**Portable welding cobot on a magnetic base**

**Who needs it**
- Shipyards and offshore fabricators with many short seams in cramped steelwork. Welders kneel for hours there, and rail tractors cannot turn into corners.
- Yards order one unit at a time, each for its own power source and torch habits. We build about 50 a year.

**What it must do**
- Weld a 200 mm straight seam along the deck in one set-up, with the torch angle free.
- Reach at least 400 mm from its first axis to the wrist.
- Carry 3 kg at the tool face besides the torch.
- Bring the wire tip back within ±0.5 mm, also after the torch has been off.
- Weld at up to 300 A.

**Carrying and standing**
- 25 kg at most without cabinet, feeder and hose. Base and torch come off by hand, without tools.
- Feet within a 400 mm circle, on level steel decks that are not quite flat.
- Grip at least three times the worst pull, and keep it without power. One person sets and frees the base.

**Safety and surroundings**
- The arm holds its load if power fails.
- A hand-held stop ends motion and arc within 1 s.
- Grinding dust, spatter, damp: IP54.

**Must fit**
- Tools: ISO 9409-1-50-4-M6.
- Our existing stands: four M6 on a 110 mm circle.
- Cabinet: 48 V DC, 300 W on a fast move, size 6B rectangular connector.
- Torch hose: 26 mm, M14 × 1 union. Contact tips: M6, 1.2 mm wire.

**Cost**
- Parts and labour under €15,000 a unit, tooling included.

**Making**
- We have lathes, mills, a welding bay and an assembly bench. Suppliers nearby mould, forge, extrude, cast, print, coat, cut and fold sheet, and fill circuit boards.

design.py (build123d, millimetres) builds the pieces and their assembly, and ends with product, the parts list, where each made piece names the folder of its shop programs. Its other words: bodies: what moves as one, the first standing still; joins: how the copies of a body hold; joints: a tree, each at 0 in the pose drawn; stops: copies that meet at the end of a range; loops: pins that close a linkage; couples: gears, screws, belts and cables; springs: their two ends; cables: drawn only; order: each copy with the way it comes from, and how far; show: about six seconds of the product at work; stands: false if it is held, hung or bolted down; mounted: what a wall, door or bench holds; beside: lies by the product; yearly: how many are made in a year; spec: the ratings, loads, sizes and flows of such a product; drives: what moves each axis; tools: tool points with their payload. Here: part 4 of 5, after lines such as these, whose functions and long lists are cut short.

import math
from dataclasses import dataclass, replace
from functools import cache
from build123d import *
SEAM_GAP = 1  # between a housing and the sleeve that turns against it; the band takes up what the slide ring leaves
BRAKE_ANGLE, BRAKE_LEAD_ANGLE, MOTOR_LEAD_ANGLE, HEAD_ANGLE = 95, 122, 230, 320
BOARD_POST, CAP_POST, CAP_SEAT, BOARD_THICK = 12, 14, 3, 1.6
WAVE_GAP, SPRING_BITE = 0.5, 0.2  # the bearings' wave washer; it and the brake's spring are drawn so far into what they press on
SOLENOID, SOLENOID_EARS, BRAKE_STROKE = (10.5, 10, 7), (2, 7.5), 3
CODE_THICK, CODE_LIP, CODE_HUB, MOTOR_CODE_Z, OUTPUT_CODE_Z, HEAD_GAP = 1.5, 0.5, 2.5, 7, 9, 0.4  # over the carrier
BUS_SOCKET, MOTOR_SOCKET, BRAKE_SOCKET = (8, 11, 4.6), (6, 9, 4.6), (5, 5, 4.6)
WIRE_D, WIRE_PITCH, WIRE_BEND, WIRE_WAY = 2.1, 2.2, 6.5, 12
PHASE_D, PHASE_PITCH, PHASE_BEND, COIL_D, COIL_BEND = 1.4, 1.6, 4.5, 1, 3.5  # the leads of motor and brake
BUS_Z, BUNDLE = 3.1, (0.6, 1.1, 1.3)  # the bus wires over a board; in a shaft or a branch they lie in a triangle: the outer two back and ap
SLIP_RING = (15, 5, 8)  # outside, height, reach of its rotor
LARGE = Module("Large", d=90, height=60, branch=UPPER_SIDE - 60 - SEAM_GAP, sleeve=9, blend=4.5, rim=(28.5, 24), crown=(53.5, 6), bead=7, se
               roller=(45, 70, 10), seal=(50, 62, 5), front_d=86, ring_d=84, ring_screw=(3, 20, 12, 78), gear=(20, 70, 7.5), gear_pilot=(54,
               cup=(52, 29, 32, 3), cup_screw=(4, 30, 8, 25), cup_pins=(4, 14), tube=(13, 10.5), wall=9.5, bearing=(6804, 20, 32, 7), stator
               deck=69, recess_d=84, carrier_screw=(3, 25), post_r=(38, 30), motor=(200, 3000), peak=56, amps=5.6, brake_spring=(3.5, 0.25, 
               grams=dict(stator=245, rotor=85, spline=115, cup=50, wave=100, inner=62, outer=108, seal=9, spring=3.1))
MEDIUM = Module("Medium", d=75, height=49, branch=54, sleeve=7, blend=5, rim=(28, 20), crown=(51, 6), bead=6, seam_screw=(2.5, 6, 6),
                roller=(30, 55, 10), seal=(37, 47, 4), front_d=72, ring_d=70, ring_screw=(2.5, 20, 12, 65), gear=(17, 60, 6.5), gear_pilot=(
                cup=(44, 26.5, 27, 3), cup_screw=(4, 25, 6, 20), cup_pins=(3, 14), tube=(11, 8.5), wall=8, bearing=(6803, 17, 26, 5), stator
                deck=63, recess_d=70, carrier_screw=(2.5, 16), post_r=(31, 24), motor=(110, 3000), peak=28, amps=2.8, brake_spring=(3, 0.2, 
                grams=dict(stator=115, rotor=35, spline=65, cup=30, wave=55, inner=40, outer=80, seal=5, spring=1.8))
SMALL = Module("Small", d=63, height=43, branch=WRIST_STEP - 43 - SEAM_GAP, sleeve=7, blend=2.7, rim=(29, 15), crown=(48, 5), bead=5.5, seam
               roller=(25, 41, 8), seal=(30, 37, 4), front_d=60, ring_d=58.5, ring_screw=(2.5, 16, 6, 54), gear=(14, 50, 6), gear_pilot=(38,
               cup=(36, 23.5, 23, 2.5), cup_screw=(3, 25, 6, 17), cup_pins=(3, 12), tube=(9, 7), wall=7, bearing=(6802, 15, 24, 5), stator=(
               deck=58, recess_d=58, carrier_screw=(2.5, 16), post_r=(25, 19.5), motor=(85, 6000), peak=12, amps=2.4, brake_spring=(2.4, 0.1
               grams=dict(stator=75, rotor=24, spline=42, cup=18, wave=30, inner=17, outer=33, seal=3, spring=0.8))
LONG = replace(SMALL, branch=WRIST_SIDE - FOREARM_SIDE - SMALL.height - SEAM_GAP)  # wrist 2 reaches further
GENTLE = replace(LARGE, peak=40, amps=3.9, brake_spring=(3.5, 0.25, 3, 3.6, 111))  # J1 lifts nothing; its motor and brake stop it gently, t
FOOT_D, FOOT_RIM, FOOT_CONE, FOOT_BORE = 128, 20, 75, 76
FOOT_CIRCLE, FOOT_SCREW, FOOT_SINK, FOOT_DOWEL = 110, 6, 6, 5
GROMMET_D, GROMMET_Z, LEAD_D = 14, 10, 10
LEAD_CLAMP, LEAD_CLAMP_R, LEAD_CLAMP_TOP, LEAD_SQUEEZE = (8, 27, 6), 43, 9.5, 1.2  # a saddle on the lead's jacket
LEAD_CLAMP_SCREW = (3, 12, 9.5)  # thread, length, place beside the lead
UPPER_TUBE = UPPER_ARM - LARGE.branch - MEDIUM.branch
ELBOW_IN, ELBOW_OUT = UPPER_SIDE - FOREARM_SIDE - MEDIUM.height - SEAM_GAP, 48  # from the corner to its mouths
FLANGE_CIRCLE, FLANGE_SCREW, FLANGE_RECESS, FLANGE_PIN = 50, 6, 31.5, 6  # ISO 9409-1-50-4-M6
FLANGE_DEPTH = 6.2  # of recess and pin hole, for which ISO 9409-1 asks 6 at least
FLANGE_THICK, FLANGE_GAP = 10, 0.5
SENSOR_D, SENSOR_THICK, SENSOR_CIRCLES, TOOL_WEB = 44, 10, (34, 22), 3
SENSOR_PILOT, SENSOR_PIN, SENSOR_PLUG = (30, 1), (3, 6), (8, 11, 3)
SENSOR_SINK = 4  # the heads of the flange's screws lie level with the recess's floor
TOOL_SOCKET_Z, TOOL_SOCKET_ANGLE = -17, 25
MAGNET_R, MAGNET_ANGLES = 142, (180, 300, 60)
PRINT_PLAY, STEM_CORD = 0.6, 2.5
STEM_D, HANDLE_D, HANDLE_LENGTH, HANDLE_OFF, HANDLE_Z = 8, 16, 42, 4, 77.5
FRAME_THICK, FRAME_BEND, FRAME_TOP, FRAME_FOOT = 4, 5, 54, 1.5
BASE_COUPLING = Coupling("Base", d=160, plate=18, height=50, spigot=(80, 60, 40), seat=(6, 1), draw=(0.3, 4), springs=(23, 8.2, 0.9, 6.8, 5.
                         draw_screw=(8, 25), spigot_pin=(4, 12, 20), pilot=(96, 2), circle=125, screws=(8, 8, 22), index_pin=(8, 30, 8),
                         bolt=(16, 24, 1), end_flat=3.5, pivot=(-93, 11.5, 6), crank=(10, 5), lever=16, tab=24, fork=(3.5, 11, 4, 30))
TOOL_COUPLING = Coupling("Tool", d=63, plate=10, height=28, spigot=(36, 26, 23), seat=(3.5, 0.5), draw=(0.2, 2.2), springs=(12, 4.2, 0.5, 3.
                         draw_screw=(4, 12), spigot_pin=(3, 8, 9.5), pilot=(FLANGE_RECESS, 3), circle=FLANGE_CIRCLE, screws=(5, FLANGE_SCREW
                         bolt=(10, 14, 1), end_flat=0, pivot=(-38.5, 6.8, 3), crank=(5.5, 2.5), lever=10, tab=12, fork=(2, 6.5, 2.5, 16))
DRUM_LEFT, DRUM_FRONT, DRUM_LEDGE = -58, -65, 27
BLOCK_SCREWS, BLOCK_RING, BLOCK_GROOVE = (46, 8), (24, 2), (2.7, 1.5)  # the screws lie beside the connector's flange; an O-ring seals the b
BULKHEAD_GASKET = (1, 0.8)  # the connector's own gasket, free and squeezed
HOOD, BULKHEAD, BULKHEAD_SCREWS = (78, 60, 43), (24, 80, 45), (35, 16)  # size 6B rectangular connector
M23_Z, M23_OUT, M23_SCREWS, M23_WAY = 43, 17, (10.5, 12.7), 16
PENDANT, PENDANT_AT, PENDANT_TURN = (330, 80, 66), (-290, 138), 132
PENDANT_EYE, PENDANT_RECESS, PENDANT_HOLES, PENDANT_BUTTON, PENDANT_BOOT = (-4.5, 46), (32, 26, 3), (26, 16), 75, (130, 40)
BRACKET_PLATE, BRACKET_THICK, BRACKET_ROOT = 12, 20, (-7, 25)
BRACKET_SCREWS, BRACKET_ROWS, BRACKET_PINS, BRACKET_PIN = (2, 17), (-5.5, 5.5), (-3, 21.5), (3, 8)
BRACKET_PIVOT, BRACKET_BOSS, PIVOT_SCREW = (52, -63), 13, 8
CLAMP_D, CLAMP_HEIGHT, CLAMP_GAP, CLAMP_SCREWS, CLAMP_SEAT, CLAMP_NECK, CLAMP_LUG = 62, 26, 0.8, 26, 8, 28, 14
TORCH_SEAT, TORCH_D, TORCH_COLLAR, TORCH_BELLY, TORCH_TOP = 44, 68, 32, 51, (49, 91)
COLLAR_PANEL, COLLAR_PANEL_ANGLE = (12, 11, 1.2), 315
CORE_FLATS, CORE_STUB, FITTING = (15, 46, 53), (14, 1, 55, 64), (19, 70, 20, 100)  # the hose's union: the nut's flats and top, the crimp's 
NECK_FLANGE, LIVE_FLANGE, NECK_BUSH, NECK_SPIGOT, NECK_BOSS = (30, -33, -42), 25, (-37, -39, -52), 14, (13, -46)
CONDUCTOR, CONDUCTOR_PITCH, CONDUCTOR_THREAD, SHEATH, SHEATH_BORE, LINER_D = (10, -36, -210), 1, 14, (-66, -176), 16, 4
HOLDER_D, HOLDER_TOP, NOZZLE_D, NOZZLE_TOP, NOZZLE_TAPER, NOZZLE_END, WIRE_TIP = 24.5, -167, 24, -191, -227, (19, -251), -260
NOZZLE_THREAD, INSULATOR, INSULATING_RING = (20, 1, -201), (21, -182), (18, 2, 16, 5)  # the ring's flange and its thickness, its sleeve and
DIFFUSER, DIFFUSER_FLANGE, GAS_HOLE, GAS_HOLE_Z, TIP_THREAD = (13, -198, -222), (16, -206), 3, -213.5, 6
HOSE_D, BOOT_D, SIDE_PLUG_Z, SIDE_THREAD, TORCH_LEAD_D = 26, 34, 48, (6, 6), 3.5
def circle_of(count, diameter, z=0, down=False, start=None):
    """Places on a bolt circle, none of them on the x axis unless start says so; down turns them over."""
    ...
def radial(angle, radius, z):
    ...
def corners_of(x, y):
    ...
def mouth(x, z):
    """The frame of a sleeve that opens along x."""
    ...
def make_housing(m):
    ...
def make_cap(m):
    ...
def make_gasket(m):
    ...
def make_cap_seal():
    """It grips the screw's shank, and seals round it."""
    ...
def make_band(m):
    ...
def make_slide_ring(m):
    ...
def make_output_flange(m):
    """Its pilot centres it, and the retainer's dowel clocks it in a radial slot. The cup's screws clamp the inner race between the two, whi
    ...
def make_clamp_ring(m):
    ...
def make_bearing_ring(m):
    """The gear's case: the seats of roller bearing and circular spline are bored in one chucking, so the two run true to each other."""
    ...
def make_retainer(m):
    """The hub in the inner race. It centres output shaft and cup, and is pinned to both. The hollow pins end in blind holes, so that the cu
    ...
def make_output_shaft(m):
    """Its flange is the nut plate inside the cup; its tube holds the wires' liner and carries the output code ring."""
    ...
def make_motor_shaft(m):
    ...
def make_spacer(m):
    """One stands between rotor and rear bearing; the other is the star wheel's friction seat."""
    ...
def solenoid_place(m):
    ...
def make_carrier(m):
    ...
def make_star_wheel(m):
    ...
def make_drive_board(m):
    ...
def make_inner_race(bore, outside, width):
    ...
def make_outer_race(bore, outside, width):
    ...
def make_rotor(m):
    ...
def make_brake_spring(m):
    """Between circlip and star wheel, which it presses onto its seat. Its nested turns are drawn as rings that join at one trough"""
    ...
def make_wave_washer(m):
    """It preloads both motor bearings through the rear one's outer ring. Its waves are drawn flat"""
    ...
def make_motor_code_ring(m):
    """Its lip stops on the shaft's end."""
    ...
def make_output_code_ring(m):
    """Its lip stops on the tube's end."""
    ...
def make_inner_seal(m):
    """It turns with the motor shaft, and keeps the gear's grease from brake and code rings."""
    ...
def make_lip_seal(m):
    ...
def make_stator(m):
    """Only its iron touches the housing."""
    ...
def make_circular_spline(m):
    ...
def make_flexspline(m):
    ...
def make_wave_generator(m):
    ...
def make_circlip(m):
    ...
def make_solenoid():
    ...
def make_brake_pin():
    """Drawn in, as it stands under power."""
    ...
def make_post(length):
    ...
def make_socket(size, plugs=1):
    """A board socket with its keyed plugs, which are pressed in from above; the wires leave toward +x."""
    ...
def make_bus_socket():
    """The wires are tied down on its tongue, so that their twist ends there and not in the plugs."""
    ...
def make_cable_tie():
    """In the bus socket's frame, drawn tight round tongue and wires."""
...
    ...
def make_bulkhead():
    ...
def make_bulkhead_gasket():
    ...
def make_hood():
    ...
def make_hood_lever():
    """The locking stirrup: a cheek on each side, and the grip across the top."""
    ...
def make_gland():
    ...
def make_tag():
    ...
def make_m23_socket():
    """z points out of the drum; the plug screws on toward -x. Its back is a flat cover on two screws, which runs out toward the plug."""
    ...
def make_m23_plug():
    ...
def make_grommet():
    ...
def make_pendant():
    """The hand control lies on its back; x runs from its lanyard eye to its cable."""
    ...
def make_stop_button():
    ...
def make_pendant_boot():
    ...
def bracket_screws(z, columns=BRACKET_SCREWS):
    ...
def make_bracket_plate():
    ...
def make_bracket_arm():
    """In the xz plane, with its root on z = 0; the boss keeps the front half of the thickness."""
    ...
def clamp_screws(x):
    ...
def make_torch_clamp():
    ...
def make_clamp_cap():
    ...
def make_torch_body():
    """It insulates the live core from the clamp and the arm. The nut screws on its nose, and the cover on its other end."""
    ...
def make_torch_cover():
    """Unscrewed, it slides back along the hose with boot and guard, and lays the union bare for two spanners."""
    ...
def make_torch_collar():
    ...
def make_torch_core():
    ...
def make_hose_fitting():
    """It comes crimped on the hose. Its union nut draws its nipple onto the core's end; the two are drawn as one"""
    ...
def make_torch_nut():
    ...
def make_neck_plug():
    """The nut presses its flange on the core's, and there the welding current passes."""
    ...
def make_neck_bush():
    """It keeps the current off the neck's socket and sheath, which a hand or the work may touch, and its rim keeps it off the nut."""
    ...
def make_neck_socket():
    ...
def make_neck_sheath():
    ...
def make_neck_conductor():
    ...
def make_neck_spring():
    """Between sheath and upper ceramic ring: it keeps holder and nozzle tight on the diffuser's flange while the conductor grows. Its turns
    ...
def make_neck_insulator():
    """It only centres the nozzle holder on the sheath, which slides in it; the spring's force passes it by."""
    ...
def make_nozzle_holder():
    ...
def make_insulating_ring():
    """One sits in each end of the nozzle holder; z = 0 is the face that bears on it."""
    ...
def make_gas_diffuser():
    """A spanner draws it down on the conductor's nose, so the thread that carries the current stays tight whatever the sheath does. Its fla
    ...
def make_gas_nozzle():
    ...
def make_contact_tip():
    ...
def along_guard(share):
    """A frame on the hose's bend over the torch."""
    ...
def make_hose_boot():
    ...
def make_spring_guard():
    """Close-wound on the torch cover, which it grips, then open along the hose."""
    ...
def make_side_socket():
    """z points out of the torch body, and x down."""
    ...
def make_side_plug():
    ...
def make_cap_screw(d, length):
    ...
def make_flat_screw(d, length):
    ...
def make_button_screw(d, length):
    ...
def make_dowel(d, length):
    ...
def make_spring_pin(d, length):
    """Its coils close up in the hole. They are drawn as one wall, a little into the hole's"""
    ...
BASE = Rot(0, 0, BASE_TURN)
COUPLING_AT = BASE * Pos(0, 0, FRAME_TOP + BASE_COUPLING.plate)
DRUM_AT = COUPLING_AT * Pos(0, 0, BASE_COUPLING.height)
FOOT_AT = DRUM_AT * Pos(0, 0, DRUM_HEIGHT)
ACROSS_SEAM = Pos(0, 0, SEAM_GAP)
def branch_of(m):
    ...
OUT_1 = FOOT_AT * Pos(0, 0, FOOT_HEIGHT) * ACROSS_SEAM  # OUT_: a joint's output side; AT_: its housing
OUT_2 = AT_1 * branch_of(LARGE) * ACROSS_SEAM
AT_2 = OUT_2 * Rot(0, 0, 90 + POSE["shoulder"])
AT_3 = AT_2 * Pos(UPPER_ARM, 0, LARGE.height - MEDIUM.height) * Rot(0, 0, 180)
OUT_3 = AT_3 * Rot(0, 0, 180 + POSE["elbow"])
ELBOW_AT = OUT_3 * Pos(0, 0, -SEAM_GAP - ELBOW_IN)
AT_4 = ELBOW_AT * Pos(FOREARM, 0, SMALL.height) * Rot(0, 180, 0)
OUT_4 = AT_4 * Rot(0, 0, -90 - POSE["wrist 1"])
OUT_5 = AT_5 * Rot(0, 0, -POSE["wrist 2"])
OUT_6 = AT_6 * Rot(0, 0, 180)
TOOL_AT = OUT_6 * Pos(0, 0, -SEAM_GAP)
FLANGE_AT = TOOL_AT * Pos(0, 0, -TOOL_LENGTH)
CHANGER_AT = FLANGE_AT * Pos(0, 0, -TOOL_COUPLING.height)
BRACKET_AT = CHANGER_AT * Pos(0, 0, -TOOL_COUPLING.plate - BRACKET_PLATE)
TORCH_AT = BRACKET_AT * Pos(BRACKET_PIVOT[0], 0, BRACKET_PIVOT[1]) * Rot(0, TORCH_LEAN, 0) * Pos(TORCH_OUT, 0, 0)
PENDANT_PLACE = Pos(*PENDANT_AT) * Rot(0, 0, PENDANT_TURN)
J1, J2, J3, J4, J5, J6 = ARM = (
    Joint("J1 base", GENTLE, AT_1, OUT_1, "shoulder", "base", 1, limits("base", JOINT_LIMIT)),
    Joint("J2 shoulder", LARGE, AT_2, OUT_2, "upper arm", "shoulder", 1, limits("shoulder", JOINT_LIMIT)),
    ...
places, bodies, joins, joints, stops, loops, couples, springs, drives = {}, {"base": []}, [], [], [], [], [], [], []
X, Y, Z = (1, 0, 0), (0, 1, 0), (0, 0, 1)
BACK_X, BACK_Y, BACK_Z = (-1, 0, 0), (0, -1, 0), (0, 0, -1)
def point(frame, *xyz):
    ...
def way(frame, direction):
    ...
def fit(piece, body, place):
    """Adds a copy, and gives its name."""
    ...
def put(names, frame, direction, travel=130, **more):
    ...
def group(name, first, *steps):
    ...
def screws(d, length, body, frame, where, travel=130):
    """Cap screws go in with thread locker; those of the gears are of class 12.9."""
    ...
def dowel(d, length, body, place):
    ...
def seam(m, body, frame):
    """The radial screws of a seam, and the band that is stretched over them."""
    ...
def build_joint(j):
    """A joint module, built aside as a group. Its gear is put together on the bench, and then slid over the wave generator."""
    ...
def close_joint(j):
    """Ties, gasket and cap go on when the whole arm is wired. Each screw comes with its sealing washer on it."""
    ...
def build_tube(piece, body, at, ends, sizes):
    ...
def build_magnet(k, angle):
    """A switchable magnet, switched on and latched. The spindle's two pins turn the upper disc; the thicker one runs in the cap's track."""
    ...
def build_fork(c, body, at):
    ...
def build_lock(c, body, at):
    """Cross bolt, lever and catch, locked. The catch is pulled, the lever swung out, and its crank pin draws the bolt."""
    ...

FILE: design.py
def build_spigot(c, body, at):
    """The spigot on its plate. The screw goes in with thread locker, until the springs stand one draw higher than when locked."""
    (d, length, enters), (pin, pin_length, pin_r), tag = c.index_pin, c.spigot_pin, f"{c.name.lower()} spigot"
    plate = fit(f"{c.name} spigot plate", body, at)
    pins = [*[dowel(d, length, body, at * place) for place in index_places(c, enters - length)], dowel(pin, pin_length, body, at * Pos(0, pin_r, -pin_length))]
    joins.extend([pin, plate, "press"] for pin in pins)
    return [group(tag, plate, put(pins, at, Z, 40), put(fit(f"{c.name} spigot", body, at), at, Z, 40),
                  put(fit(f"{c.name} draw springs", body, at * Pos(0, 0, c.seat[1])), at, Z, 60), *screws(*c.draw_screw, body, at, [Pos(0, 0, c.z_springs)], 70)),
            put(f"@{tag}", at, Z, 40)]


def build_base():
    c = BASE_COUPLING
    frame = fit("Base frame", "base", BASE * Rot(0, 0, 0))
    stand = group("stand", frame, *build_spigot(c, "base", COUPLING_AT),
                  *screws(c.screws[0], 20, "base", BASE, circle_of(4, c.circle, FRAME_TOP - FRAME_THICK, down=True)),
                  *[step for k, angle in enumerate(MAGNET_ANGLES, 1) for step in build_magnet(k, angle)])
    drum = fit("Adapter drum", "base", DRUM_AT)
    foot_pins = [dowel(FOOT_DOWEL, 10, "base", FOOT_AT * place) for place in circle_of(2, FOOT_CIRCLE, -5.5)]
    joins.extend([pin, drum, "press"] for pin in foot_pins)
    adapter = group("adapter", drum, put(fit("Base coupling socket", "base", COUPLING_AT), BASE, BACK_Z),
                    *screws(c.screws[1], 40, "base", COUPLING_AT, circle_of(4, c.circle, c.screws[2], down=True)), *build_fork(c, "base", COUPLING_AT), put(foot_pins, BASE, Z))
    foot, grommet = fit("Foot", "base", FOOT_AT), fit("Grommet", "base", GROMMET_AT)
    wired = group("foot", foot, put(grommet, GROMMET_AT, Z, 30), put(fit("Lead clamp", "base", FOOT_AT), BASE, BACK_Z, 20),
                  *screws(*LEAD_CLAMP_SCREW[:2], "base", FOOT_AT, lead_clamp_screws(LEAD_CLAMP_TOP - LEAD_CLAMP[2]), 30))
    joins.append([grommet, foot, "press"])
    return [stand, {"put": ["@stand"]}, adapter, put("@adapter", BASE, Z), *build_lock(c, "base", COUPLING_AT), wired, put("@foot", BASE, Z),
            *screws(FOOT_SCREW, 25, "base", FOOT_AT, circle_of(4, FOOT_CIRCLE, FOOT_RIM - FOOT_SINK))]


GROMMET_AT = FOOT_AT * radial(180, FOOT_D / 2, GROMMET_Z)
BLOCK_AT = DRUM_AT * on_left(DRUM_LEFT)
BULKHEAD_AT = BLOCK_AT * Pos(0, 0, BLOCK_THICK + BULKHEAD_GASKET[1])
HOOD_AT = BULKHEAD_AT * Pos(0, 0, BULKHEAD[0])
GLAND_AT = HOOD_AT * Pos(0, 0, HOOD[0])
PLUG_AT = DRUM_AT * M23_PLACE * Pos(-23, 0, M23_OUT) * Rot(0, -90, 0)
SIDE_AT = TORCH_AT * radial(180, TORCH_D / 2, SIDE_PLUG_Z - 5)


def build_connectors():
    gland = fit("Cable gland", "base", GLAND_AT)
    tag = [fit("Tag ring", "base", GLAND_AT * Pos(0, 3, 14.5)), fit("Tag", "base", GLAND_AT * Pos(0, 17.4, 14.5) * Rot(0, 90, 0) * Rot(0, 0, 180))]
    joins.append([tag[0], gland, "linked"])
    control = [fit("Hand control", "base", PENDANT_PLACE), fit("Stop button", "base", PENDANT_PLACE * Pos(PENDANT_BUTTON, 0, PENDANT[2])),
               fit("Control boot", "base", PENDANT_PLACE * mouth(PENDANT[0], PENDANT_BOOT[1]))]
    block = group("block", fit("Connector block", "base", BLOCK_AT), put(fit("Block O-ring", "base", BLOCK_AT * Pos(0, 0, BLOCK_GROOVE[1] / 2)), BLOCK_AT, BACK_Z, 10))
    return [block, put("@block", BLOCK_AT, Z), *screws(5, 20, "base", BLOCK_AT * Pos(0, 0, 12), corners_of(*BLOCK_SCREWS), 40),
            put(fit("Bulkhead gasket", "base", BLOCK_AT * Pos(0, 0, BLOCK_THICK)), BLOCK_AT, Z),
            put(fit("Bulkhead housing", "base", BULKHEAD_AT), BLOCK_AT, Z), *screws(4, 12, "base", BULKHEAD_AT * Pos(0, 0, 4), corners_of(*BULKHEAD_SCREWS), 40),
            put(fit("Connector hood", "base", HOOD_AT), BLOCK_AT, Z), put(fit("Hood lever", "base", BULKHEAD_AT), BLOCK_AT, BACK_Y, 50), put(gland, BLOCK_AT, Z, 30),
            {"put": tag, "in_place": "opened"},
            put(fit("M23 socket", "base", DRUM_AT * M23_PLACE), DRUM_AT * M23_PLACE, Z, 50), *screws(2.5, 8, "base", DRUM_AT * M23_PLACE * Pos(0, 0, 3), corners_of(*M23_SCREWS), 40),
            put(fit("M23 plug", "base", PLUG_AT), PLUG_AT, Z, 30), put(control, Pos(), Z)]


def build_arm():
    """From the foot up: each spigot enters the next sleeve with its key in the slot, and is screwed from the side."""
    upper_at, forearm_at, into_sleeve = AT_2 * branch_of(LARGE), ELBOW_AT * ELBOW_MOUTHS[1], ACROSS_SEAM.inverse()
    return [build_joint(J1), put("@J1", OUT_1, Z, 40), *seam(LARGE, "base", OUT_1 * into_sleeve),
            build_joint(J2), put("@J2", OUT_2, Z, 40), *seam(LARGE, "shoulder", OUT_2 * into_sleeve),
            *build_tube("Upper tube", "upper arm", upper_at, UPPER_ENDS, (LARGE, MEDIUM)), *seam(LARGE, "upper arm", upper_at),
            build_joint(J3), put("@J3", upper_at, Z, 40), *seam(MEDIUM, "upper arm", AT_3 * branch_of(MEDIUM)),
            put(fit("Elbow", "forearm", ELBOW_AT), OUT_3, BACK_Z, 40), *seam(MEDIUM, "forearm", OUT_3 * into_sleeve),
            *build_tube("Forearm tube", "forearm", forearm_at, FOREARM_ENDS, (SMALL, SMALL)), *seam(SMALL, "forearm", forearm_at),
            build_joint(J4), put("@J4", forearm_at, Z, 40), *seam(SMALL, "forearm", AT_4 * branch_of(SMALL)),
            build_joint(J5), put("@J5", OUT_4, BACK_Z, 40), *seam(SMALL, "wrist 1", OUT_4 * into_sleeve),
            build_joint(J6), put("@J6", OUT_5, BACK_Z, 40), *seam(SMALL, "wrist 2", OUT_5 * into_sleeve)]


def build_flange():
    at, c = TOOL_AT, TOOL_COUPLING
    sensor_at, socket_at = at * Pos(0, 0, SENSOR_Z), at * radial(TOOL_SOCKET_ANGLE, SMALL.r, TOOL_SOCKET_Z)
    body, flange, changer = fit("Tool body", "tool", at), fit("Tool flange", "tool", FLANGE_AT), fit("Tool coupling socket", "tool", CHANGER_AT)
    body_pin, flange_pin = (dowel(*SENSOR_PIN, "tool", sensor_at * place * Pos(0, 0, -SENSOR_PIN[1] / 2)) for place in SENSOR_PINS)
    pin = dowel(FLANGE_PIN, 8, "tool", FLANGE_AT * Pos(FLANGE_CIRCLE / 2, 0, -4))
    joins.extend([[body_pin, body, "press"], [flange_pin, flange, "press"], [pin, changer, "press"]])
    return [group("flange", body, put(body_pin, at, BACK_Z, 30), put(fit("Force sensor", "tool", sensor_at), at, BACK_Z),
                  *screws(4, 10, "tool", at, circle_of(4, SENSOR_CIRCLES[0], SENSOR_Z + SENSOR_THICK + TOOL_WEB)), put(fit("Tool socket", "tool", socket_at), socket_at, Z, 20),
                  put(fit("Flange seal", "tool", FLANGE_AT * Pos(0, 0, FLANGE_THICK)), at, BACK_Z, 30), group("tool flange", flange, put(flange_pin, at, Z, 30)), put("@tool flange", at, BACK_Z),
                  *screws(4, 8, "tool", FLANGE_AT, circle_of(4, SENSOR_CIRCLES[1], FLANGE_DEPTH + SENSOR_SINK, down=True, start=0)),
                  group("changer", changer, put(pin, at, Z)), put("@changer", at, BACK_Z),
                  *screws(c.screws[1], 30, "tool", CHANGER_AT, circle_of(4, c.circle, c.screws[2], down=True)), *build_fork(c, "tool", CHANGER_AT)),
            put("@flange", at, BACK_Z, 30), *seam(SMALL, "tool", at)]


def build_torch():
    at, c = TORCH_AT, TOOL_COUPLING
    collar = fit("Torch collar", "tool", at * Rot(0, 0, COLLAR_PANEL_ANGLE))
    body, core, nut, fitting, cover, boot, guard, clamp, cap = (fit(name, "tool", at) for name in (
        "Torch body", "Torch core", "Torch nut", "Hose fitting", "Torch cover", "Hose boot", "Spring guard", "Torch clamp", "Clamp cap"))
    plug, conductor, bush, socket, sheath, insulator, holder, diffuser, nozzle = (fit(name, "tool", at) for name in (
        "Neck plug", "Neck conductor", "Neck bush", "Neck socket", "Neck sheath", "Neck insulator", "Nozzle holder", "Gas diffuser", "Gas nozzle"))
    upper_ring, lower_ring = (fit("Insulating ring", "tool", at * place) for place in (Pos(0, 0, INSULATOR[1]) * Rot(180, 0, 0), Pos(0, 0, NOZZLE_THREAD[2])))
    spring = fit("Neck spring", "tool", at * Pos(0, 0, INSULATOR[1] + INSULATING_RING[1] - SPRING_BITE / 2))
    tip, arm = fit("Contact tip", "tool", at * Pos(0, 0, DIFFUSER[2])), fit("Bracket arm", "tool", BRACKET_AT)
    pins = [dowel(*BRACKET_PIN, "tool", BRACKET_AT * Pos(x, 0, -BRACKET_PIN[1] / 2)) for x in BRACKET_PINS]
    joins.extend([[conductor, plug, "solder"], [sheath, socket, "solder"]])  # both are silver brazed with a flame, before any plastic goes on
    joins.extend([[boot, cover, "press"], [insulator, holder, "press"], [clamp, body, "clamp"], [cap, body, "clamp"], *[[pin, arm, "press"] for pin in pins]])
    joins.append([guard, cover, "press"])  # it is wound on, and its coils, which are under the seat's size, grip all round
    pivot_at = BRACKET_AT * Pos(BRACKET_PIVOT[0], 4 - BRACKET_THICK / 2, BRACKET_PIVOT[1]) * Rot(90, 0, 0)
    bracket = group("bracket", fit("Bracket plate", "tool", BRACKET_AT), group("bracket arm", arm, put(pins, BRACKET_AT, Z, 20)), put("@bracket arm", BRACKET_AT, BACK_Z, 30),
                    *screws(4, 16, "tool", BRACKET_AT, bracket_screws(BRACKET_PLATE - 4.5)), *build_spigot(c, "tool", CHANGER_AT),
                    *screws(c.screws[0], 16, "tool", BRACKET_AT, circle_of(4, c.circle, 5.5, down=True), 25),
                    put(clamp, at, Y, 40), *screws(PIVOT_SCREW, 20, "tool", pivot_at, [Pos()], 30))
    neck = group("neck", plug, group("sheath", socket, put(sheath, at, BACK_Z, 30)), group("holder", holder, put(insulator, at, Z, 30), put(upper_ring, at, Z, 30), put(spring, at, Z, 30)),
                 *[put(name, at, BACK_Z, 180) for name in (conductor, bush, "@sheath", "@holder", lower_ring, diffuser, tip, nozzle)],
                 put(fit("Neck O-ring", "tool", at * Pos(0, 0, NECK_FLANGE[1] + 7)), at, Z, 30))
    side = [fit("Side socket", "tool", SIDE_AT), fit("Side plug", "tool", SIDE_AT * mouth(-4.5, 9))]
    torch = group("torch", body, put(collar, at, Z), put(core, at, BACK_Z, 140), neck, put("@neck", at, BACK_Z), put(nut, at, BACK_Z, 260), put(fitting, at, Z, 30),
                  put(cover, at, Z, 80), put(side, SIDE_AT, Z, 20), put(boot, at, Z, 60), {"put": [guard], "along": boot})
    return [bracket, put("@bracket", CHANGER_AT, BACK_Z, 26), *build_lock(c, "tool", CHANGER_AT), torch, put("@torch", at, X, 80), put(cap, at, X, 40), *screws(4, 16, "tool", at, clamp_screws(CLAMP_SEAT), 30)]


order = [*build_base(), *build_arm(), *build_flange(), *[step for j in ARM for step in close_joint(j)], *build_torch(), *build_connectors()]


# ---- Cables
def route(body, frame, *stations):
    """Points of a cable in a frame, each as (place, direction)."""
    return [[body, point(frame, *place), way(frame, direction)] for place, direction in stations]


def backward(points):
    return [[body, place, [-v for v in direction]] for body, place, direction in points[::-1]]


def bundled(side):
    """A bus wire's place in the bundle's triangle."""
    back, apart, ahead = BUNDLE
    return -back if side else ahead, side * apart / WIRE_PITCH


def through_joint(j, side, turn=0):
    """From the tie on the board's socket through the bush and down the liner, where the bundle twists freely. It leaves the output at the angle turn."""
    m, z, (x, y) = j.m, j.m.z_bus, bundled(side)
    return [*route(j.housing_body, j.at, ((-WIRE_BEND - 1.5, side, z), X), ((x - WIRE_BEND, side, z), X), ((x, y, z - WIRE_BEND), BACK_Z)),
            *route(j.output_body, j.out * Rot(0, 0, turn), ((x, y, m.z_race), BACK_Z))]


def out_of_branch(j, side, lie=1):
    """From the tie on the board's socket through its notch, down past the carrier and, bundled, out along the branch. The middle wire lies outside in the last bend, or with lie = -1 inside."""
    m, z, (ahead, y) = j.m, j.m.z_bus, bundled(side)
    x, level = m.r - 0.5 - lie * ahead, m.height - lie * ahead
    return route(j.housing_body, j.at, ((m.lane - WIRE_BEND - 1.5, side, z), X), ((m.lane - WIRE_BEND, side, z), X), ((m.lane, side, z - WIRE_BEND), BACK_Z), ((m.lane, side, m.z_top + 1), BACK_Z),
                 ((x, y, level + WIRE_BEND), BACK_Z), ((x + WIRE_BEND, y, level), X))


def half_twist(j, side, end):
    """The bundle turns over between a branch's last bend and a place so far beyond its mouth."""
    start, at = j.m.r + WIRE_BEND - j.m.branch, j.at * branch_of(j.m)
    return [p for share in (0.25, 0.5, 0.75) for p in route(j.housing_body, at * Rot(0, 0, 180 * (1 - share)), ((*bundled(side), start + share * (end - start)), Z))]

def bus(side):
    """The seven lengths of one bus wire, from the foot's lead to the force sensor. It meets every socket on the same side: red on +48V, black on GND."""
    sensor = SENSOR_Z + SENSOR_THICK + SENSOR_PLUG[2]
    x, z = ELBOW_OUT - SMALL.sleeve, ELBOW_IN - MEDIUM.sleeve
    in_foot = route("base", FOOT_AT, ((-FOOT_BORE / 2 + 6, side, GROMMET_Z), X), ((0, side, GROMMET_Z + FOOT_BORE / 2), Z))
    in_elbow = route("forearm", ELBOW_AT, ((0, side, z), BACK_Z), ((x, side, 0), X))
    return [in_foot + backward(through_joint(J1, side)),
            out_of_branch(J1, side) + backward(through_joint(J2, side, 180)),
            out_of_branch(J2, side) + half_twist(J2, side, UPPER_TUBE) + backward(out_of_branch(J3, side, -1)),
            through_joint(J3, side) + in_elbow + backward(out_of_branch(J4, side)),
            through_joint(J4, side) + backward(out_of_branch(J5, side) + half_twist(J5, side, SEAM_GAP + SMALL.z_race)),
            through_joint(J5, side, 180) + backward(out_of_branch(J6, side)),
            route("tool", OUT_6, ((0, side, SMALL.z_board + BOARD_THICK - SLIP_RING[2]), BACK_Z), ((0, side, sensor - SEAM_GAP), BACK_Z))]


def cable(d, finish, through):
    return {"d": d, "finish": finish, "through": through}


def over_board_edge(m, side, bend):
    """Up through a notch of the board, and over into the plug on top of it."""
    return ((m.riser_r, side, m.z_wire - bend), Z), ((m.riser_r - bend, side, m.z_wire), BACK_X)


def joint_leads(j):
    """The loops under the board are the slack that lets the plugs be lifted."""
    m, body = j.m, j.housing_body
    phases = [route(body, j.at * Rot(0, 0, MOTOR_LEAD_ANGLE), ((m.lead_r, side, m.z_stator + m.stator[2]), Z), ((m.lead_r, side, m.z_top), Z),
                    (((m.lead_r + m.riser_r) / 2, side, (m.z_top + m.z_wire - PHASE_BEND) / 2), (2, 0, 1)), *over_board_edge(m, side, PHASE_BEND)) for side in (-PHASE_PITCH, 0, PHASE_PITCH)]
    coil = route(body, j.at * solenoid_place(m), ((6, SOLENOID[1] / 2, 5), Y)) + route(body, j.at * Rot(0, 0, BRAKE_LEAD_ANGLE), *over_board_edge(m, 0, COIL_BEND))
    return [*[cable(PHASE_D, "#c9731c plastic", phase) for phase in phases], cable(COIL_D, "blue plastic", coil)]


WORLD = Pos()
HOSE = [*route("tool", TORCH_AT, ((0, 0, FITTING[3]), Z)), *[p for share in (0, 0.5, 1) for p in route("tool", TORCH_AT * along_guard(share), ((0, 0, 0), Z))],
        *route("tool", WORLD, ((0, 122, 644), (-1, -0.1, 0))), *route("forearm", WORLD, ((-190, 110, 563), (-1, 0, -0.88))),
        *route("base", WORLD, ((-390, 80, 327), (-1, -0.2, -1.22)), ((-545, 45, 171), (-1, -0.2, -0.75)), ((-720, 10, 85), (-1, -0.2, -0.36)),
               ((-1000, -30, HOSE_D / 2), (-1, 0, 0)))]
# The torch's lead runs from its socket round the cover, up behind the guard, and past the boot into the hose's jacket, where it joins the control cores
TORCH_LEAD = [*route("tool", TORCH_AT, ((-42, -6, 56), (0.5, -1, 0.2)), ((-4, -33, 73), (1, 0, 0.4)), ((29, -4, 87), (0.1, 1, 0.15)), ((12, 24.5, 95), (-1, 0.4, 0.7))),
              *[p for share, out in ((0, 26.5), (0.5, 25), (1, 23.5)) for p in route("tool", TORCH_AT * along_guard(share), ((0, out, 0), Z))],
              *route("tool", TORCH_AT * along_guard(1.2), ((0, HOSE_D / 2 - TORCH_LEAD_D, 0), Z))]
MARKER = route("base", WORLD, ((-131, -80, 166), (-1, 0, 0.1)), ((-157, -55, 186), (-0.1, 1, 0.6)))  # the sleeve on the foot's lead
FERRULE = [((-321, 86, 35), (1, 1, 0.4)), ((-310, 97, 39.5), (1, 1, 0.4))]  # it closes the lanyard's loop
SLEEVED = [((-266, 4, 141), (-1, -0.1, -0.25)), ((-405, -28, 93), (-1, -0.24, -0.42)), ((-550, -64, 39), (-1, -0.22, -0.28)), ((-705, -86, 23), (-1, -0.05, 0))]

# The controller stands in a cabinet of its own. Its rails, and what they feed:
# 48 V, floating, from a 25 A supply whose electronic breaker trips at 24 A: violet cable, rectangular connector (40 A), drum, M23 pair (30 A), black lead,
#   whose cores run on to J1, then red and black FEP wires of 1.5 mm2 from board to board (25 A, as are their single-pole plugs, which pass the hollow shafts one by one, after the white cable's).
#   Each board's three-phase bridge takes, rated and at peak, 4.7 and 5.6 A on J2 (3.9 A at most on J1), 2.6 and 2.8 A on J3, 2 and 2.4 A on J4 to J6; the orange leads reach its stator.
#   J6's board gives 0.4 A through a 1 A fuse and the slip ring (2 A) to the force sensor, which gives the M8 socket 24 V, 0.6 A. In all 17.6 A rated and 19.9 A at peak.
#   What a braking joint feeds back goes to the cabinet's chopper at 52 V, which stays on the arm's side of the contactors; a suppressor diode on each board takes the spikes.
# Hold line, 48 V, 0.3 A, fused at 1 A: it comes the same way, with the twisted CAN pair in the white cable, and no diode leads into it from the bridges' rail.
#   On each board it feeds the brake solenoid (30 mA, by the blue lead and a transistor), 7 V for the gate drivers, and 3.3 V for controller, transceiver and the three read heads.
#   The CAN pair runs on through the slip ring, and has 120 ohms at each end: in the cabinet and in the force sensor.
# Stop button: two 24 V channels in the hand control's cable go to the cabinet's safety relay, which has instant and delayed contacts (stop category 1).
#   Each board drops its pin by its own transistor when its encoder reads standstill, and lets go of the motor once the pin holds.
#   After 1 s, whatever the drives do: the delayed contacts open the contactors of both rails. Without the hold line no gate is driven and no pin is held back.
#   If the mains fail, a 48 V buffer module keeps the hold line and the controller up for that second, and the same stop runs; the motors feed their own rail as they brake.
# Weld enable, 24 V, 0.1 A, from the welding source: by a control cable through the safety relay's two instant contacts, then by two control cores in the hose and the torch's lead
#   through the bridging plug on the torch, and back. When it opens, the source cuts the current, the feeder stops the wire and the gas valve shuts; only a reset at the cabinet closes it.
# Welding current, 300 A at most, comes by the hose alone: fitting, core, neck plug, conductor, diffuser, contact tip. Gas and wire take the same way, the wire in its liner.
#   Body, cover and bush of laminate, the PTFE insulator and two ceramic rings keep the current off the arm, the nut, the sheath and the nozzle.
cables = [
    *[cable(WIRE_D, finish, length) for side, finish in ((-WIRE_PITCH, "red plastic"), (0, "white plastic"), (WIRE_PITCH, "black plastic")) for length in bus(side)],
    *[lead for j in ARM for lead in joint_leads(j)],
    cable(2, "grey plastic", route("tool", TOOL_AT * Rot(0, 0, TOOL_SOCKET_ANGLE), ((3, 0, SENSOR_Z + SENSOR_THICK + SENSOR_PLUG[2]), Z), ((11, 0, TOOL_SOCKET_Z), X), ((SMALL.r - 6, 0, TOOL_SOCKET_Z), X))),
    cable(LEAD_D, "#232426 rubber", [*route("base", PLUG_AT, ((0, 0, 60), Z), ((0, 0, 88), Z)), *MARKER, *route("base", BASE, ((-118, -3, 203), (1, 0.2, -0.08))),
                                     *route("base", GROMMET_AT, ((0, 0, 9), BACK_Z), ((0, 0, (FOOT_BORE - FOOT_D) / 2 - 6), BACK_Z))]),
    cable(LEAD_D + 1, "#d4d6d8 plastic", MARKER),
    cable(11, "#8a5a9c plastic", [*route("base", BLOCK_AT, ((0, 0, BLOCK_THICK + 2), BACK_Z), ((0, 0, -16), BACK_Z)), *route("base", DRUM_AT * M23_PLACE, ((0, 0, -22), Z), ((0, 0, 0), Z))]),
    cable(13, "#8a5a9c plastic", [*route("base", GLAND_AT, ((0, 0, -5), Z), ((0, 0, 38), Z)), *route("base", WORLD, ((-266, 4, 150), (-1, -0.1, -0.25)), *SLEEVED[1:])]),
    cable(42, "#b4b5b8 fabric", route("base", WORLD, *SLEEVED)),
    cable(14, "#2b2c2e rubber", route("base", PENDANT_PLACE * Pos(PENDANT[0] + PENDANT_BOOT[0], 0, PENDANT_BOOT[1]), ((-15, 0, 0), X), ((5, 0, 0), X), ((90, 70, 8 - PENDANT_BOOT[1]), (0.4, 1, 0)))),
    cable(3, "steel", route("base", PENDANT_PLACE * Pos(PENDANT[0], 0, 0), ((0, 24, 50), X), ((12, 22, 62), Z), ((12, 0, 74), BACK_Y), ((12, -22, 62), BACK_Z), ((0, -24, 50), BACK_X))),  # the hanging bail
    cable(2, "steel", [*route("base", WORLD, *FERRULE), *route("base", PENDANT_PLACE, ((PENDANT_EYE[0], 0, PENDANT_EYE[1]), Z)), *backward(route("base", WORLD, *FERRULE)),
                       *route("base", WORLD, ((-379, 10, 16), (-1, -1.3, -0.25)), ((-455, -90, 2), (0, -1, 0)), ((-385, -75, 62), (1, 0.3, 0.85)),
                              ((-265, -25, 160), (1, 0.3, 0.55)), ((-225, 0, 168), (1, 0.4, -0.2)))]),
    cable(6.5, "steel", route("base", WORLD, *FERRULE)),
    cable(6.5, "steel", route("base", WORLD, ((-228, -1, 168.5), (1, 0.4, -0.2)), ((-217, 3, 166), (1, 0.4, -0.2)))),  # the lanyard's end, on the gland
    cable(HOSE_D, "#232426 rubber", HOSE),
    cable(LINER_D, "steel", route("tool", TORCH_AT, ((0, 0, FITTING[3]), BACK_Z), ((0, 0, DIFFUSER[2] + TIP_THREAD), BACK_Z))),
    cable(1.2, "copper", route("tool", TORCH_AT, ((0, 0, FITTING[3]), BACK_Z), ((0, 0, WIRE_TIP), BACK_Z))),
    cable(TORCH_LEAD_D, "#232426 rubber", TORCH_LEAD),
    cable(HOSE_D + 1.5, "#232426 rubber", [*route("tool", TORCH_AT * along_guard(1.05), ((0, 0, 0), Z)), *route("tool", TORCH_AT * along_guard(1.25), ((0, 0, 0), Z))]),  # shrink sleeve over the slit in the hose's jacket
]

if __name__ == "__main__":
    assembly = Compound(children=[
        *[place * make_housing(LARGE) for place in places["Large housing"]],  # Large housing
        *[place * make_cap(LARGE) for place in places["Large cap"]],  # Large cap
        *[place * make_gasket(LARGE) for place in places["Large gasket"]],  # Large gasket
        *[place * make_band(LARGE) for place in places["Large seam band"]],  # Large seam band
        *[place * make_slide_ring(LARGE) for place in places["Large slide ring"]],  # Large slide ring
        *[place * make_output_flange(LARGE) for place in places["Large output flange"]],  # Large output flange
        *[place * make_clamp_ring(LARGE) for place in places["Large clamp ring"]],  # Large clamp ring
        *[place * make_bearing_ring(LARGE) for place in places["Large bearing ring"]],  # Large bearing ring
        *[place * make_retainer(LARGE) for place in places["Large race retainer"]],  # Large race retainer
        *[place * make_output_shaft(LARGE) for place in places["Large output shaft"]],  # Large output shaft
        *[place * make_motor_shaft(LARGE) for place in places["Large motor shaft"]],  # Large motor shaft
        *[place * make_spacer(LARGE) for place in places["Large spacer"]],  # Large spacer
        *[place * make_carrier(LARGE) for place in places["Large carrier"]],  # Large carrier
        *[place * make_star_wheel(LARGE) for place in places["Large star wheel"]],  # Large star wheel
        *[place * make_drive_board(LARGE) for place in places["Large drive board"]],  # Large drive board
        *[place * make_stator(LARGE) for place in places["Large stator"]],  # Large stator
        *[place * make_rotor(LARGE) for place in places["Large rotor"]],  # Large rotor
        *[place * make_wave_generator(LARGE) for place in places["Large wave generator"]],  # Large wave generator
        *[place * make_flexspline(LARGE) for place in places["Large flexspline"]],  # Large flexspline
        *[place * make_circular_spline(LARGE) for place in places["Large circular spline"]],  # Large circular spline
        *[place * make_inner_race(*LARGE.roller) for place in places["Large roller inner race"]],  # Large roller inner race
        *[place * make_inner_race(*LARGE.bearing[1:]) for place in places["Large bearing inner ring"]],  # Large bearing inner ring
        *[place * make_outer_race(*LARGE.roller) for place in places["Large roller outer race"]],  # Large roller outer race
        *[place * make_outer_race(*LARGE.bearing[1:]) for place in places["Large bearing outer ring"]],  # Large bearing outer ring
        *[place * make_lip_seal(LARGE) for place in places["Large lip seal"]],  # Large lip seal
        *[place * make_inner_seal(LARGE) for place in places["Large inner seal"]],  # Large inner seal
        *[place * make_wave_washer(LARGE) for place in places["Large wave washer"]],  # Large wave washer
        *[place * make_brake_spring(LARGE) for place in places["Large brake spring"]],  # Large brake spring
        *[place * make_brake_spring(GENTLE) for place in places["Gentle brake spring"]],  # Gentle brake spring
        *[place * make_wire_bush(LARGE) for place in places["Large wire bush"]],  # Large wire bush
        *[place * make_wire_liner(LARGE) for place in places["Large wire liner"]],  # Large wire liner
        *[place * make_circlip(LARGE) for place in places["Large circlip"]],  # Large circlip
        *[place * make_motor_code_ring(LARGE) for place in places["Large motor code ring"]],  # Large motor code ring
        *[place * make_output_code_ring(LARGE) for place in places["Large output code ring"]],  # Large output code ring
        *[place * make_housing(MEDIUM) for place in places["Medium housing"]],  # Medium housing
        *[place * make_cap(MEDIUM) for place in places["Medium cap"]],  # Medium cap
        *[place * make_gasket(MEDIUM) for place in places["Medium gasket"]],  # Medium gasket
        *[place * make_band(MEDIUM) for place in places["Medium seam band"]],  # Medium seam band
        *[place * make_slide_ring(MEDIUM) for place in places["Medium slide ring"]],  # Medium slide ring
        *[place * make_output_flange(MEDIUM) for place in places["Medium output flange"]],  # Medium output flange
        *[place * make_clamp_ring(MEDIUM) for place in places["Medium clamp ring"]],  # Medium clamp ring
        *[place * make_bearing_ring(MEDIUM) for place in places["Medium bearing ring"]],  # Medium bearing ring
        *[place * make_retainer(MEDIUM) for place in places["Medium race retainer"]],  # Medium race retainer
        *[place * make_output_shaft(MEDIUM) for place in places["Medium output shaft"]],  # Medium output shaft
        *[place * make_motor_shaft(MEDIUM) for place in places["Medium motor shaft"]],  # Medium motor shaft
        *[place * make_spacer(MEDIUM) for place in places["Medium spacer"]],  # Medium spacer
        *[place * make_carrier(MEDIUM) for place in places["Medium carrier"]],  # Medium carrier
        *[place * make_star_wheel(MEDIUM) for place in places["Medium star wheel"]],  # Medium star wheel
        *[place * make_drive_board(MEDIUM) for place in places["Medium drive board"]],  # Medium drive board
        *[place * make_stator(MEDIUM) for place in places["Medium stator"]],  # Medium stator
        *[place * make_rotor(MEDIUM) for place in places["Medium rotor"]],  # Medium rotor
        *[place * make_wave_generator(MEDIUM) for place in places["Medium wave generator"]],  # Medium wave generator
        *[place * make_flexspline(MEDIUM) for place in places["Medium flexspline"]],  # Medium flexspline
        *[place * make_circular_spline(MEDIUM) for place in places["Medium circular spline"]],  # Medium circular spline
        *[place * make_inner_race(*MEDIUM.roller) for place in places["Medium roller inner race"]],  # Medium roller inner race
        *[place * make_inner_race(*MEDIUM.bearing[1:]) for place in places["Medium bearing inner ring"]],  # Medium bearing inner ring
        *[place * make_outer_race(*MEDIUM.roller) for place in places["Medium roller outer race"]],  # Medium roller outer race
        *[place * make_outer_race(*MEDIUM.bearing[1:]) for place in places["Medium bearing outer ring"]],  # Medium bearing outer ring
        *[place * make_lip_seal(MEDIUM) for place in places["Medium lip seal"]],  # Medium lip seal
        *[place * make_inner_seal(MEDIUM) for place in places["Medium inner seal"]],  # Medium inner seal
        *[place * make_wave_washer(MEDIUM) for place in places["Medium wave washer"]],  # Medium wave washer
        *[place * make_brake_spring(MEDIUM) for place in places["Medium brake spring"]],  # Medium brake spring
        *[place * make_wire_bush(MEDIUM) for place in places["Medium wire bush"]],  # Medium wire bush
        *[place * make_wire_liner(MEDIUM) for place in places["Medium wire liner"]],  # Medium wire liner
        *[place * make_circlip(MEDIUM) for place in places["Medium circlip"]],  # Medium circlip
        *[place * make_motor_code_ring(MEDIUM) for place in places["Medium motor code ring"]],  # Medium motor code ring
        *[place * make_output_code_ring(MEDIUM) for place in places["Medium output code ring"]],  # Medium output code ring
        *[place * make_housing(SMALL) for place in places["Small housing"]],  # Small housing
        *[place * make_cap(SMALL) for place in places["Small cap"]],  # Small cap
        *[place * make_gasket(SMALL) for place in places["Small gasket"]],  # Small gasket
        *[place * make_band(SMALL) for place in places["Small seam band"]],  # Small seam band
        *[place * make_slide_ring(SMALL) for place in places["Small slide ring"]],  # Small slide ring
        *[place * make_output_flange(SMALL) for place in places["Small output flange"]],  # Small output flange
        *[place * make_clamp_ring(SMALL) for place in places["Small clamp ring"]],  # Small clamp ring
        *[place * make_bearing_ring(SMALL) for place in places["Small bearing ring"]],  # Small bearing ring
        *[place * make_retainer(SMALL) for place in places["Small race retainer"]],  # Small race retainer
        *[place * make_output_shaft(SMALL) for place in places["Small output shaft"]],  # Small output shaft
        *[place * make_motor_shaft(SMALL) for place in places["Small motor shaft"]],  # Small motor shaft
        *[place * make_spacer(SMALL) for place in places["Small spacer"]],  # Small spacer
        *[place * make_carrier(SMALL) for place in places["Small carrier"]],  # Small carrier
        *[place * make_star_wheel(SMALL) for place in places["Small star wheel"]],  # Small star wheel
        *[place * make_drive_board(SMALL) for place in places["Small drive board"]],  # Small drive board
        *[place * make_stator(SMALL) for place in places["Small stator"]],  # Small stator
        *[place * make_rotor(SMALL) for place in places["Small rotor"]],  # Small rotor
        *[place * make_wave_generator(SMALL) for place in places["Small wave generator"]],  # Small wave generator
        *[place * make_flexspline(SMALL) for place in places["Small flexspline"]],  # Small flexspline
        *[place * make_circular_spline(SMALL) for place in places["Small circular spline"]],  # Small circular spline
        *[place * make_inner_race(*SMALL.roller) for place in places["Small roller inner race"]],  # Small roller inner race
        *[place * make_inner_race(*SMALL.bearing[1:]) for place in places["Small bearing inner ring"]],  # Small bearing inner ring
        *[place * make_outer_race(*SMALL.roller) for place in places["Small roller outer race"]],  # Small roller outer race
        *[place * make_outer_race(*SMALL.bearing[1:]) for place in places["Small bearing outer ring"]],  # Small bearing outer ring
        *[place * make_lip_seal(SMALL) for place in places["Small lip seal"]],  # Small lip seal
        *[place * make_inner_seal(SMALL) for place in places["Small inner seal"]],  # Small inner seal
        *[place * make_wave_washer(SMALL) for place in places["Small wave washer"]],  # Small wave washer
        *[place * make_brake_spring(SMALL) for place in places["Small brake spring"]],  # Small brake spring
        *[place * make_wire_bush(SMALL) for place in places["Small wire bush"]],  # Small wire bush
        *[place * make_wire_liner(SMALL) for place in places["Small wire liner"]],  # Small wire liner
        *[place * make_circlip(SMALL) for place in places["Small circlip"]],  # Small circlip
        *[place * make_motor_code_ring(SMALL) for place in places["Small motor code ring"]],  # Small motor code ring
        *[place * make_output_code_ring(SMALL) for place in places["Small output code ring"]],  # Small output code ring
        *[place * make_housing(LONG) for place in places["Long housing"]],  # Long housing
        *[place * make_solenoid() for place in places["Brake solenoid"]],  # Brake solenoid
        *[place * make_brake_pin() for place in places["Brake pin"]],  # Brake pin
        *[place * make_post(BOARD_POST) for place in places["Board post"]],  # Board post
        *[place * make_post(CAP_POST) for place in places["Cap post"]],  # Cap post
        *[place * make_lead_bush() for place in places["Lead bush"]],  # Lead bush
        *[place * make_bus_socket() for place in places["Bus socket"]],  # Bus socket
        *[place * make_cable_tie() for place in places["Cable tie"]],  # Cable tie
        *[place * make_board_bush() for place in places["Board bush"]],  # Board bush
        *[place * make_cap_seal() for place in places["Cap seal"]],  # Cap seal
        *[place * make_socket(MOTOR_SOCKET) for place in places["Motor socket"]],  # Motor socket
        *[place * make_socket(BRAKE_SOCKET) for place in places["Brake socket"]],  # Brake socket
        *[place * make_read_head(MOTOR_CODE_Z) for place in places["Motor read head"]],  # Motor read head
        *[place * make_read_head(OUTPUT_CODE_Z) for place in places["Output read head"]],  # Output read head
        *[place * make_slip_ring() for place in places["Slip ring"]],  # Slip ring
        *[place * make_slip_ring_rotor() for place in places["Slip ring rotor"]],  # Slip ring rotor
        *[place * make_foot() for place in places["Foot"]],  # Foot
        *[place * make_upper_tube() for place in places["Upper tube"]],  # Upper tube
        *[place * make_forearm_tube() for place in places["Forearm tube"]],  # Forearm tube
        *[place * make_tool_body() for place in places["Tool body"]],  # Tool body
        *[place * make_tool_flange() for place in places["Tool flange"]],  # Tool flange
        *[place * make_bracket_plate() for place in places["Bracket plate"]],  # Bracket plate
        *[place * make_bracket_arm() for place in places["Bracket arm"]],  # Bracket arm
        *[place * make_torch_clamp() for place in places["Torch clamp"]],  # Torch clamp
        *[place * make_clamp_cap() for place in places["Clamp cap"]],  # Clamp cap
        *[place * make_elbow() for place in places["Elbow"]],  # Elbow
        *[place * make_force_sensor() for place in places["Force sensor"]],  # Force sensor
        *[place * make_flange_seal() for place in places["Flange seal"]],  # Flange seal
        *[place * make_tool_socket() for place in places["Tool socket"]],  # Tool socket
        *[place * make_base_frame() for place in places["Base frame"]],  # Base frame
        *[place * make_pole_housing() for place in places["Pole housing"]],  # Pole housing
        *[place * make_magnet_spindle() for place in places["Magnet spindle"]],  # Magnet spindle
        *[place * make_latch_spring() for place in places["Latch spring"]],  # Latch spring
        *[place * make_magnet_shim() for place in places["Magnet shim"]],  # Magnet shim
        *[place * make_magnet_cap() for place in places["Magnet cap"]],  # Magnet cap
        *[place * make_magnet_plate() for place in places["Magnet plate"]],  # Magnet plate
        *[place * make_magnet_handle() for place in places["Magnet handle"]],  # Magnet handle
        *[place * make_magnet_disc(turning=False) for place in places["Fixed magnet"]],  # Fixed magnet
        *[place * make_magnet_disc(turning=True) for place in places["Turning magnet"]],  # Turning magnet
        *[place * make_o_ring(STEM_D, STEM_CORD) for place in places["Spindle O-ring"]],  # Spindle O-ring
        *[place * make_spigot(BASE_COUPLING) for place in places["Base spigot"]],  # Base spigot
        *[place * make_spigot_plate(BASE_COUPLING) for place in places["Base spigot plate"]],  # Base spigot plate
        *[place * make_draw_springs(BASE_COUPLING) for place in places["Base draw springs"]],  # Base draw springs
        *[place * make_coupling_socket(BASE_COUPLING) for place in places["Base coupling socket"]],  # Base coupling socket
        *[place * make_lever(BASE_COUPLING) for place in places["Base lever"]],  # Base lever
        *[place * make_fork(BASE_COUPLING) for place in places["Base fork"]],  # Base fork
        *[place * make_cross_bolt(BASE_COUPLING) for place in places["Base cross bolt"]],  # Base cross bolt
        *[place * make_spigot(TOOL_COUPLING) for place in places["Tool spigot"]],  # Tool spigot
        *[place * make_spigot_plate(TOOL_COUPLING) for place in places["Tool spigot plate"]],  # Tool spigot plate
        *[place * make_draw_springs(TOOL_COUPLING) for place in places["Tool draw springs"]],  # Tool draw springs
        *[place * make_coupling_socket(TOOL_COUPLING) for place in places["Tool coupling socket"]],  # Tool coupling socket
        *[place * make_lever(TOOL_COUPLING) for place in places["Tool lever"]],  # Tool lever
        *[place * make_fork(TOOL_COUPLING) for place in places["Tool fork"]],  # Tool fork
        *[place * make_cross_bolt(TOOL_COUPLING) for place in places["Tool cross bolt"]],  # Tool cross bolt
        *[place * make_catch_body() for place in places["Catch body"]],  # Catch body
        *[place * make_catch_knob() for place in places["Catch knob"]],  # Catch knob
        *[place * make_drum() for place in places["Adapter drum"]],  # Adapter drum
        *[place * make_connector_block() for place in places["Connector block"]],  # Connector block
        *[place * make_bulkhead() for place in places["Bulkhead housing"]],  # Bulkhead housing
        *[place * make_bulkhead_gasket() for place in places["Bulkhead gasket"]],  # Bulkhead gasket
        *[place * make_o_ring(*BLOCK_RING) for place in places["Block O-ring"]],  # Block O-ring
        *[place * make_hood() for place in places["Connector hood"]],  # Connector hood
        *[place * make_hood_lever() for place in places["Hood lever"]],  # Hood lever
        *[place * make_gland() for place in places["Cable gland"]],  # Cable gland
        *[place * make_o_ring(25, 1.2) for place in places["Tag ring"]],  # Tag ring
        *[place * make_tag() for place in places["Tag"]],  # Tag
        *[place * make_m23_socket() for place in places["M23 socket"]],  # M23 socket
        *[place * make_m23_plug() for place in places["M23 plug"]],  # M23 plug
        *[place * make_grommet() for place in places["Grommet"]],  # Grommet
        *[place * make_lead_clamp() for place in places["Lead clamp"]],  # Lead clamp
        *[place * make_pendant() for place in places["Hand control"]],  # Hand control
        *[place * make_stop_button() for place in places["Stop button"]],  # Stop button
        *[place * make_pendant_boot() for place in places["Control boot"]],  # Control boot
        *[place * make_torch_body() for place in places["Torch body"]],  # Torch body
        *[place * make_torch_cover() for place in places["Torch cover"]],  # Torch cover
        *[place * make_torch_collar() for place in places["Torch collar"]],  # Torch collar
        *[place * make_torch_nut() for place in places["Torch nut"]],  # Torch nut
        *[place * make_torch_core() for place in places["Torch core"]],  # Torch core
        *[place * make_hose_fitting() for place in places["Hose fitting"]],  # Hose fitting
        *[place * make_neck_plug() for place in places["Neck plug"]],  # Neck plug
        *[place * make_neck_socket() for place in places["Neck socket"]],  # Neck socket
        *[place * make_gas_diffuser() for place in places["Gas diffuser"]],  # Gas diffuser
        *[place * make_neck_sheath() for place in places["Neck sheath"]],  # Neck sheath
        *[place * make_neck_conductor() for place in places["Neck conductor"]],  # Neck conductor
        *[place * make_neck_bush() for place in places["Neck bush"]],  # Neck bush
        *[place * make_neck_insulator() for place in places["Neck insulator"]],  # Neck insulator
        *[place * make_neck_spring() for place in places["Neck spring"]],  # Neck spring
        *[place * make_insulating_ring() for place in places["Insulating ring"]],  # Insulating ring
        *[place * make_nozzle_holder() for place in places["Nozzle holder"]],  # Nozzle holder
        *[place * make_gas_nozzle() for place in places["Gas nozzle"]],  # Gas nozzle

        *[place * make_o_ring(11.5, 1.5) for place in places["Neck O-ring"]],  # Neck O-ring
        *[place * make_contact_tip() for place in places["Contact tip"]],  # Contact tip
        *[place * make_hose_boot() for place in places["Hose boot"]],  # Hose boot
        *[place * make_spring_guard() for place in places["Spring guard"]],  # Spring guard
        *[place * make_side_socket() for place in places["Side socket"]],  # Side socket
        *[place * make_side_plug() for place in places["Side plug"]],  # Side plug
        *[place * make_button_screw(6, 12) for place in places["Button screw M6x12"]],  # Button screw M6x12
        *[place * make_cap_screw(2, 5) for place in places["Cap screw M2x5"]],  # Cap screw M2x5
        *[place * make_cap_screw(2.5, 6) for place in places["Cap screw M2.5x6"]],  # Cap screw M2.5x6
        *[place * make_cap_screw(2.5, 8) for place in places["Cap screw M2.5x8"]],  # Cap screw M2.5x8
        *[place * make_cap_screw(2.5, 16) for place in places["Cap screw M2.5x16"]],  # Cap screw M2.5x16
        *[place * make_cap_screw(2.5, 20) for place in places["Cap screw M2.5x20"]],  # Cap screw M2.5x20
        *[place * make_cap_screw(3, 12) for place in places["Cap screw M3x12"]],  # Cap screw M3x12
        *[place * make_cap_screw(3, 14) for place in places["Cap screw M3x14"]],  # Cap screw M3x14
        *[place * make_cap_screw(3, 16) for place in places["Cap screw M3x16"]],  # Cap screw M3x16
        *[place * make_cap_screw(3, 20) for place in places["Cap screw M3x20"]],  # Cap screw M3x20
        *[place * make_cap_screw(3, 25) for place in places["Cap screw M3x25"]],  # Cap screw M3x25
        *[place * make_cap_screw(4, 8) for place in places["Cap screw M4x8"]],  # Cap screw M4x8
        *[place * make_cap_screw(4, 10) for place in places["Cap screw M4x10"]],  # Cap screw M4x10
        *[place * make_cap_screw(4, 12) for place in places["Cap screw M4x12"]],  # Cap screw M4x12
        *[place * make_cap_screw(4, 16) for place in places["Cap screw M4x16"]],  # Cap screw M4x16
        *[place * make_cap_screw(4, 25) for place in places["Cap screw M4x25"]],  # Cap screw M4x25
        *[place * make_cap_screw(4, 30) for place in places["Cap screw M4x30"]],  # Cap screw M4x30
        *[place * make_cap_screw(5, 16) for place in places["Cap screw M5x16"]],  # Cap screw M5x16
        *[place * make_cap_screw(5, 20) for place in places["Cap screw M5x20"]],  # Cap screw M5x20
        *[place * make_cap_screw(6, 25) for place in places["Cap screw M6x25"]],  # Cap screw M6x25
        *[place * make_cap_screw(6, 30) for place in places["Cap screw M6x30"]],  # Cap screw M6x30
        *[place * make_cap_screw(8, 20) for place in places["Cap screw M8x20"]],  # Cap screw M8x20
        *[place * make_cap_screw(8, 25) for place in places["Cap screw M8x25"]],  # Cap screw M8x25
        *[place * make_cap_screw(8, 40) for place in places["Cap screw M8x40"]],  # Cap screw M8x40
        *[place * make_dowel(2.5, 8) for place in places["Dowel 2.5x8"]],  # Dowel 2.5x8
        *[place * make_dowel(3, 6) for place in places["Dowel 3x6"]],  # Dowel 3x6
        *[place * make_dowel(3, 8) for place in places["Dowel 3x8"]],  # Dowel 3x8
        *[place * make_dowel(3, 10) for place in places["Dowel 3x10"]],  # Dowel 3x10
        *[place * make_dowel(3, 14) for place in places["Dowel 3x14"]],  # Dowel 3x14
        *[place * make_dowel(3, 22) for place in places["Dowel 3x22"]],  # Dowel 3x22
        *[place * make_dowel(4, 12) for place in places["Dowel 4x12"]],  # Dowel 4x12
        *[place * make_dowel(4, 16) for place in places["Dowel 4x16"]],  # Dowel 4x16
        *[place * make_dowel(4, 20) for place in places["Dowel 4x20"]],  # Dowel 4x20
        *[place * make_dowel(5, 10) for place in places["Dowel 5x10"]],  # Dowel 5x10
        *[place * make_dowel(5, 12) for place in places["Dowel 5x12"]],  # Dowel 5x12
        *[place * make_dowel(6, 8) for place in places["Dowel 6x8"]],  # Dowel 6x8
        *[place * make_dowel(6, 36) for place in places["Dowel 6x36"]],  # Dowel 6x36
        *[place * make_dowel(8, 30) for place in places["Dowel 8x30"]],  # Dowel 8x30
        *[place * make_spring_pin(3, 12) for place in places["Spring pin 3x12"]],  # Spring pin 3x12
        *[place * make_spring_pin(3, 14) for place in places["Spring pin 3x14"]],  # Spring pin 3x14
        *[place * make_flat_screw(2.5, 6) for place in places["Seam screw M2.5x6"]],  # Seam screw M2.5x6
        *[place * make_flat_screw(3, 8) for place in places["Seam screw M3x8"]],  # Seam screw M3x8
    ])

MAGNETS, AXES = [f"magnet {k}" for k in (1, 2, 3)], [j.name for j in ARM]
HANDLES = [f"{magnet} push" for magnet in MAGNETS]
APPROACH, RETRACT = (-18, 80, -19, -117, -1, 20), (13.5, 83, -4, -103, -10, -15)
SEAM = [(-14, 111.4, -18.1, -151.2, -5.7, 4.2), (-7.1, 110.6, -17.8, -149.4, -7.3, 0.1), (0.3, 109.8, -14.8, -144.7, -9.4, -2.6),
        (7.9, 109.5, -9.4, -137.7, -11.5, -4.3), (15.1, 110.4, -1.7, -129.4, -13.6, -5.2)]  # 240 mm straight along the deck, the torch dragged at 10 degrees
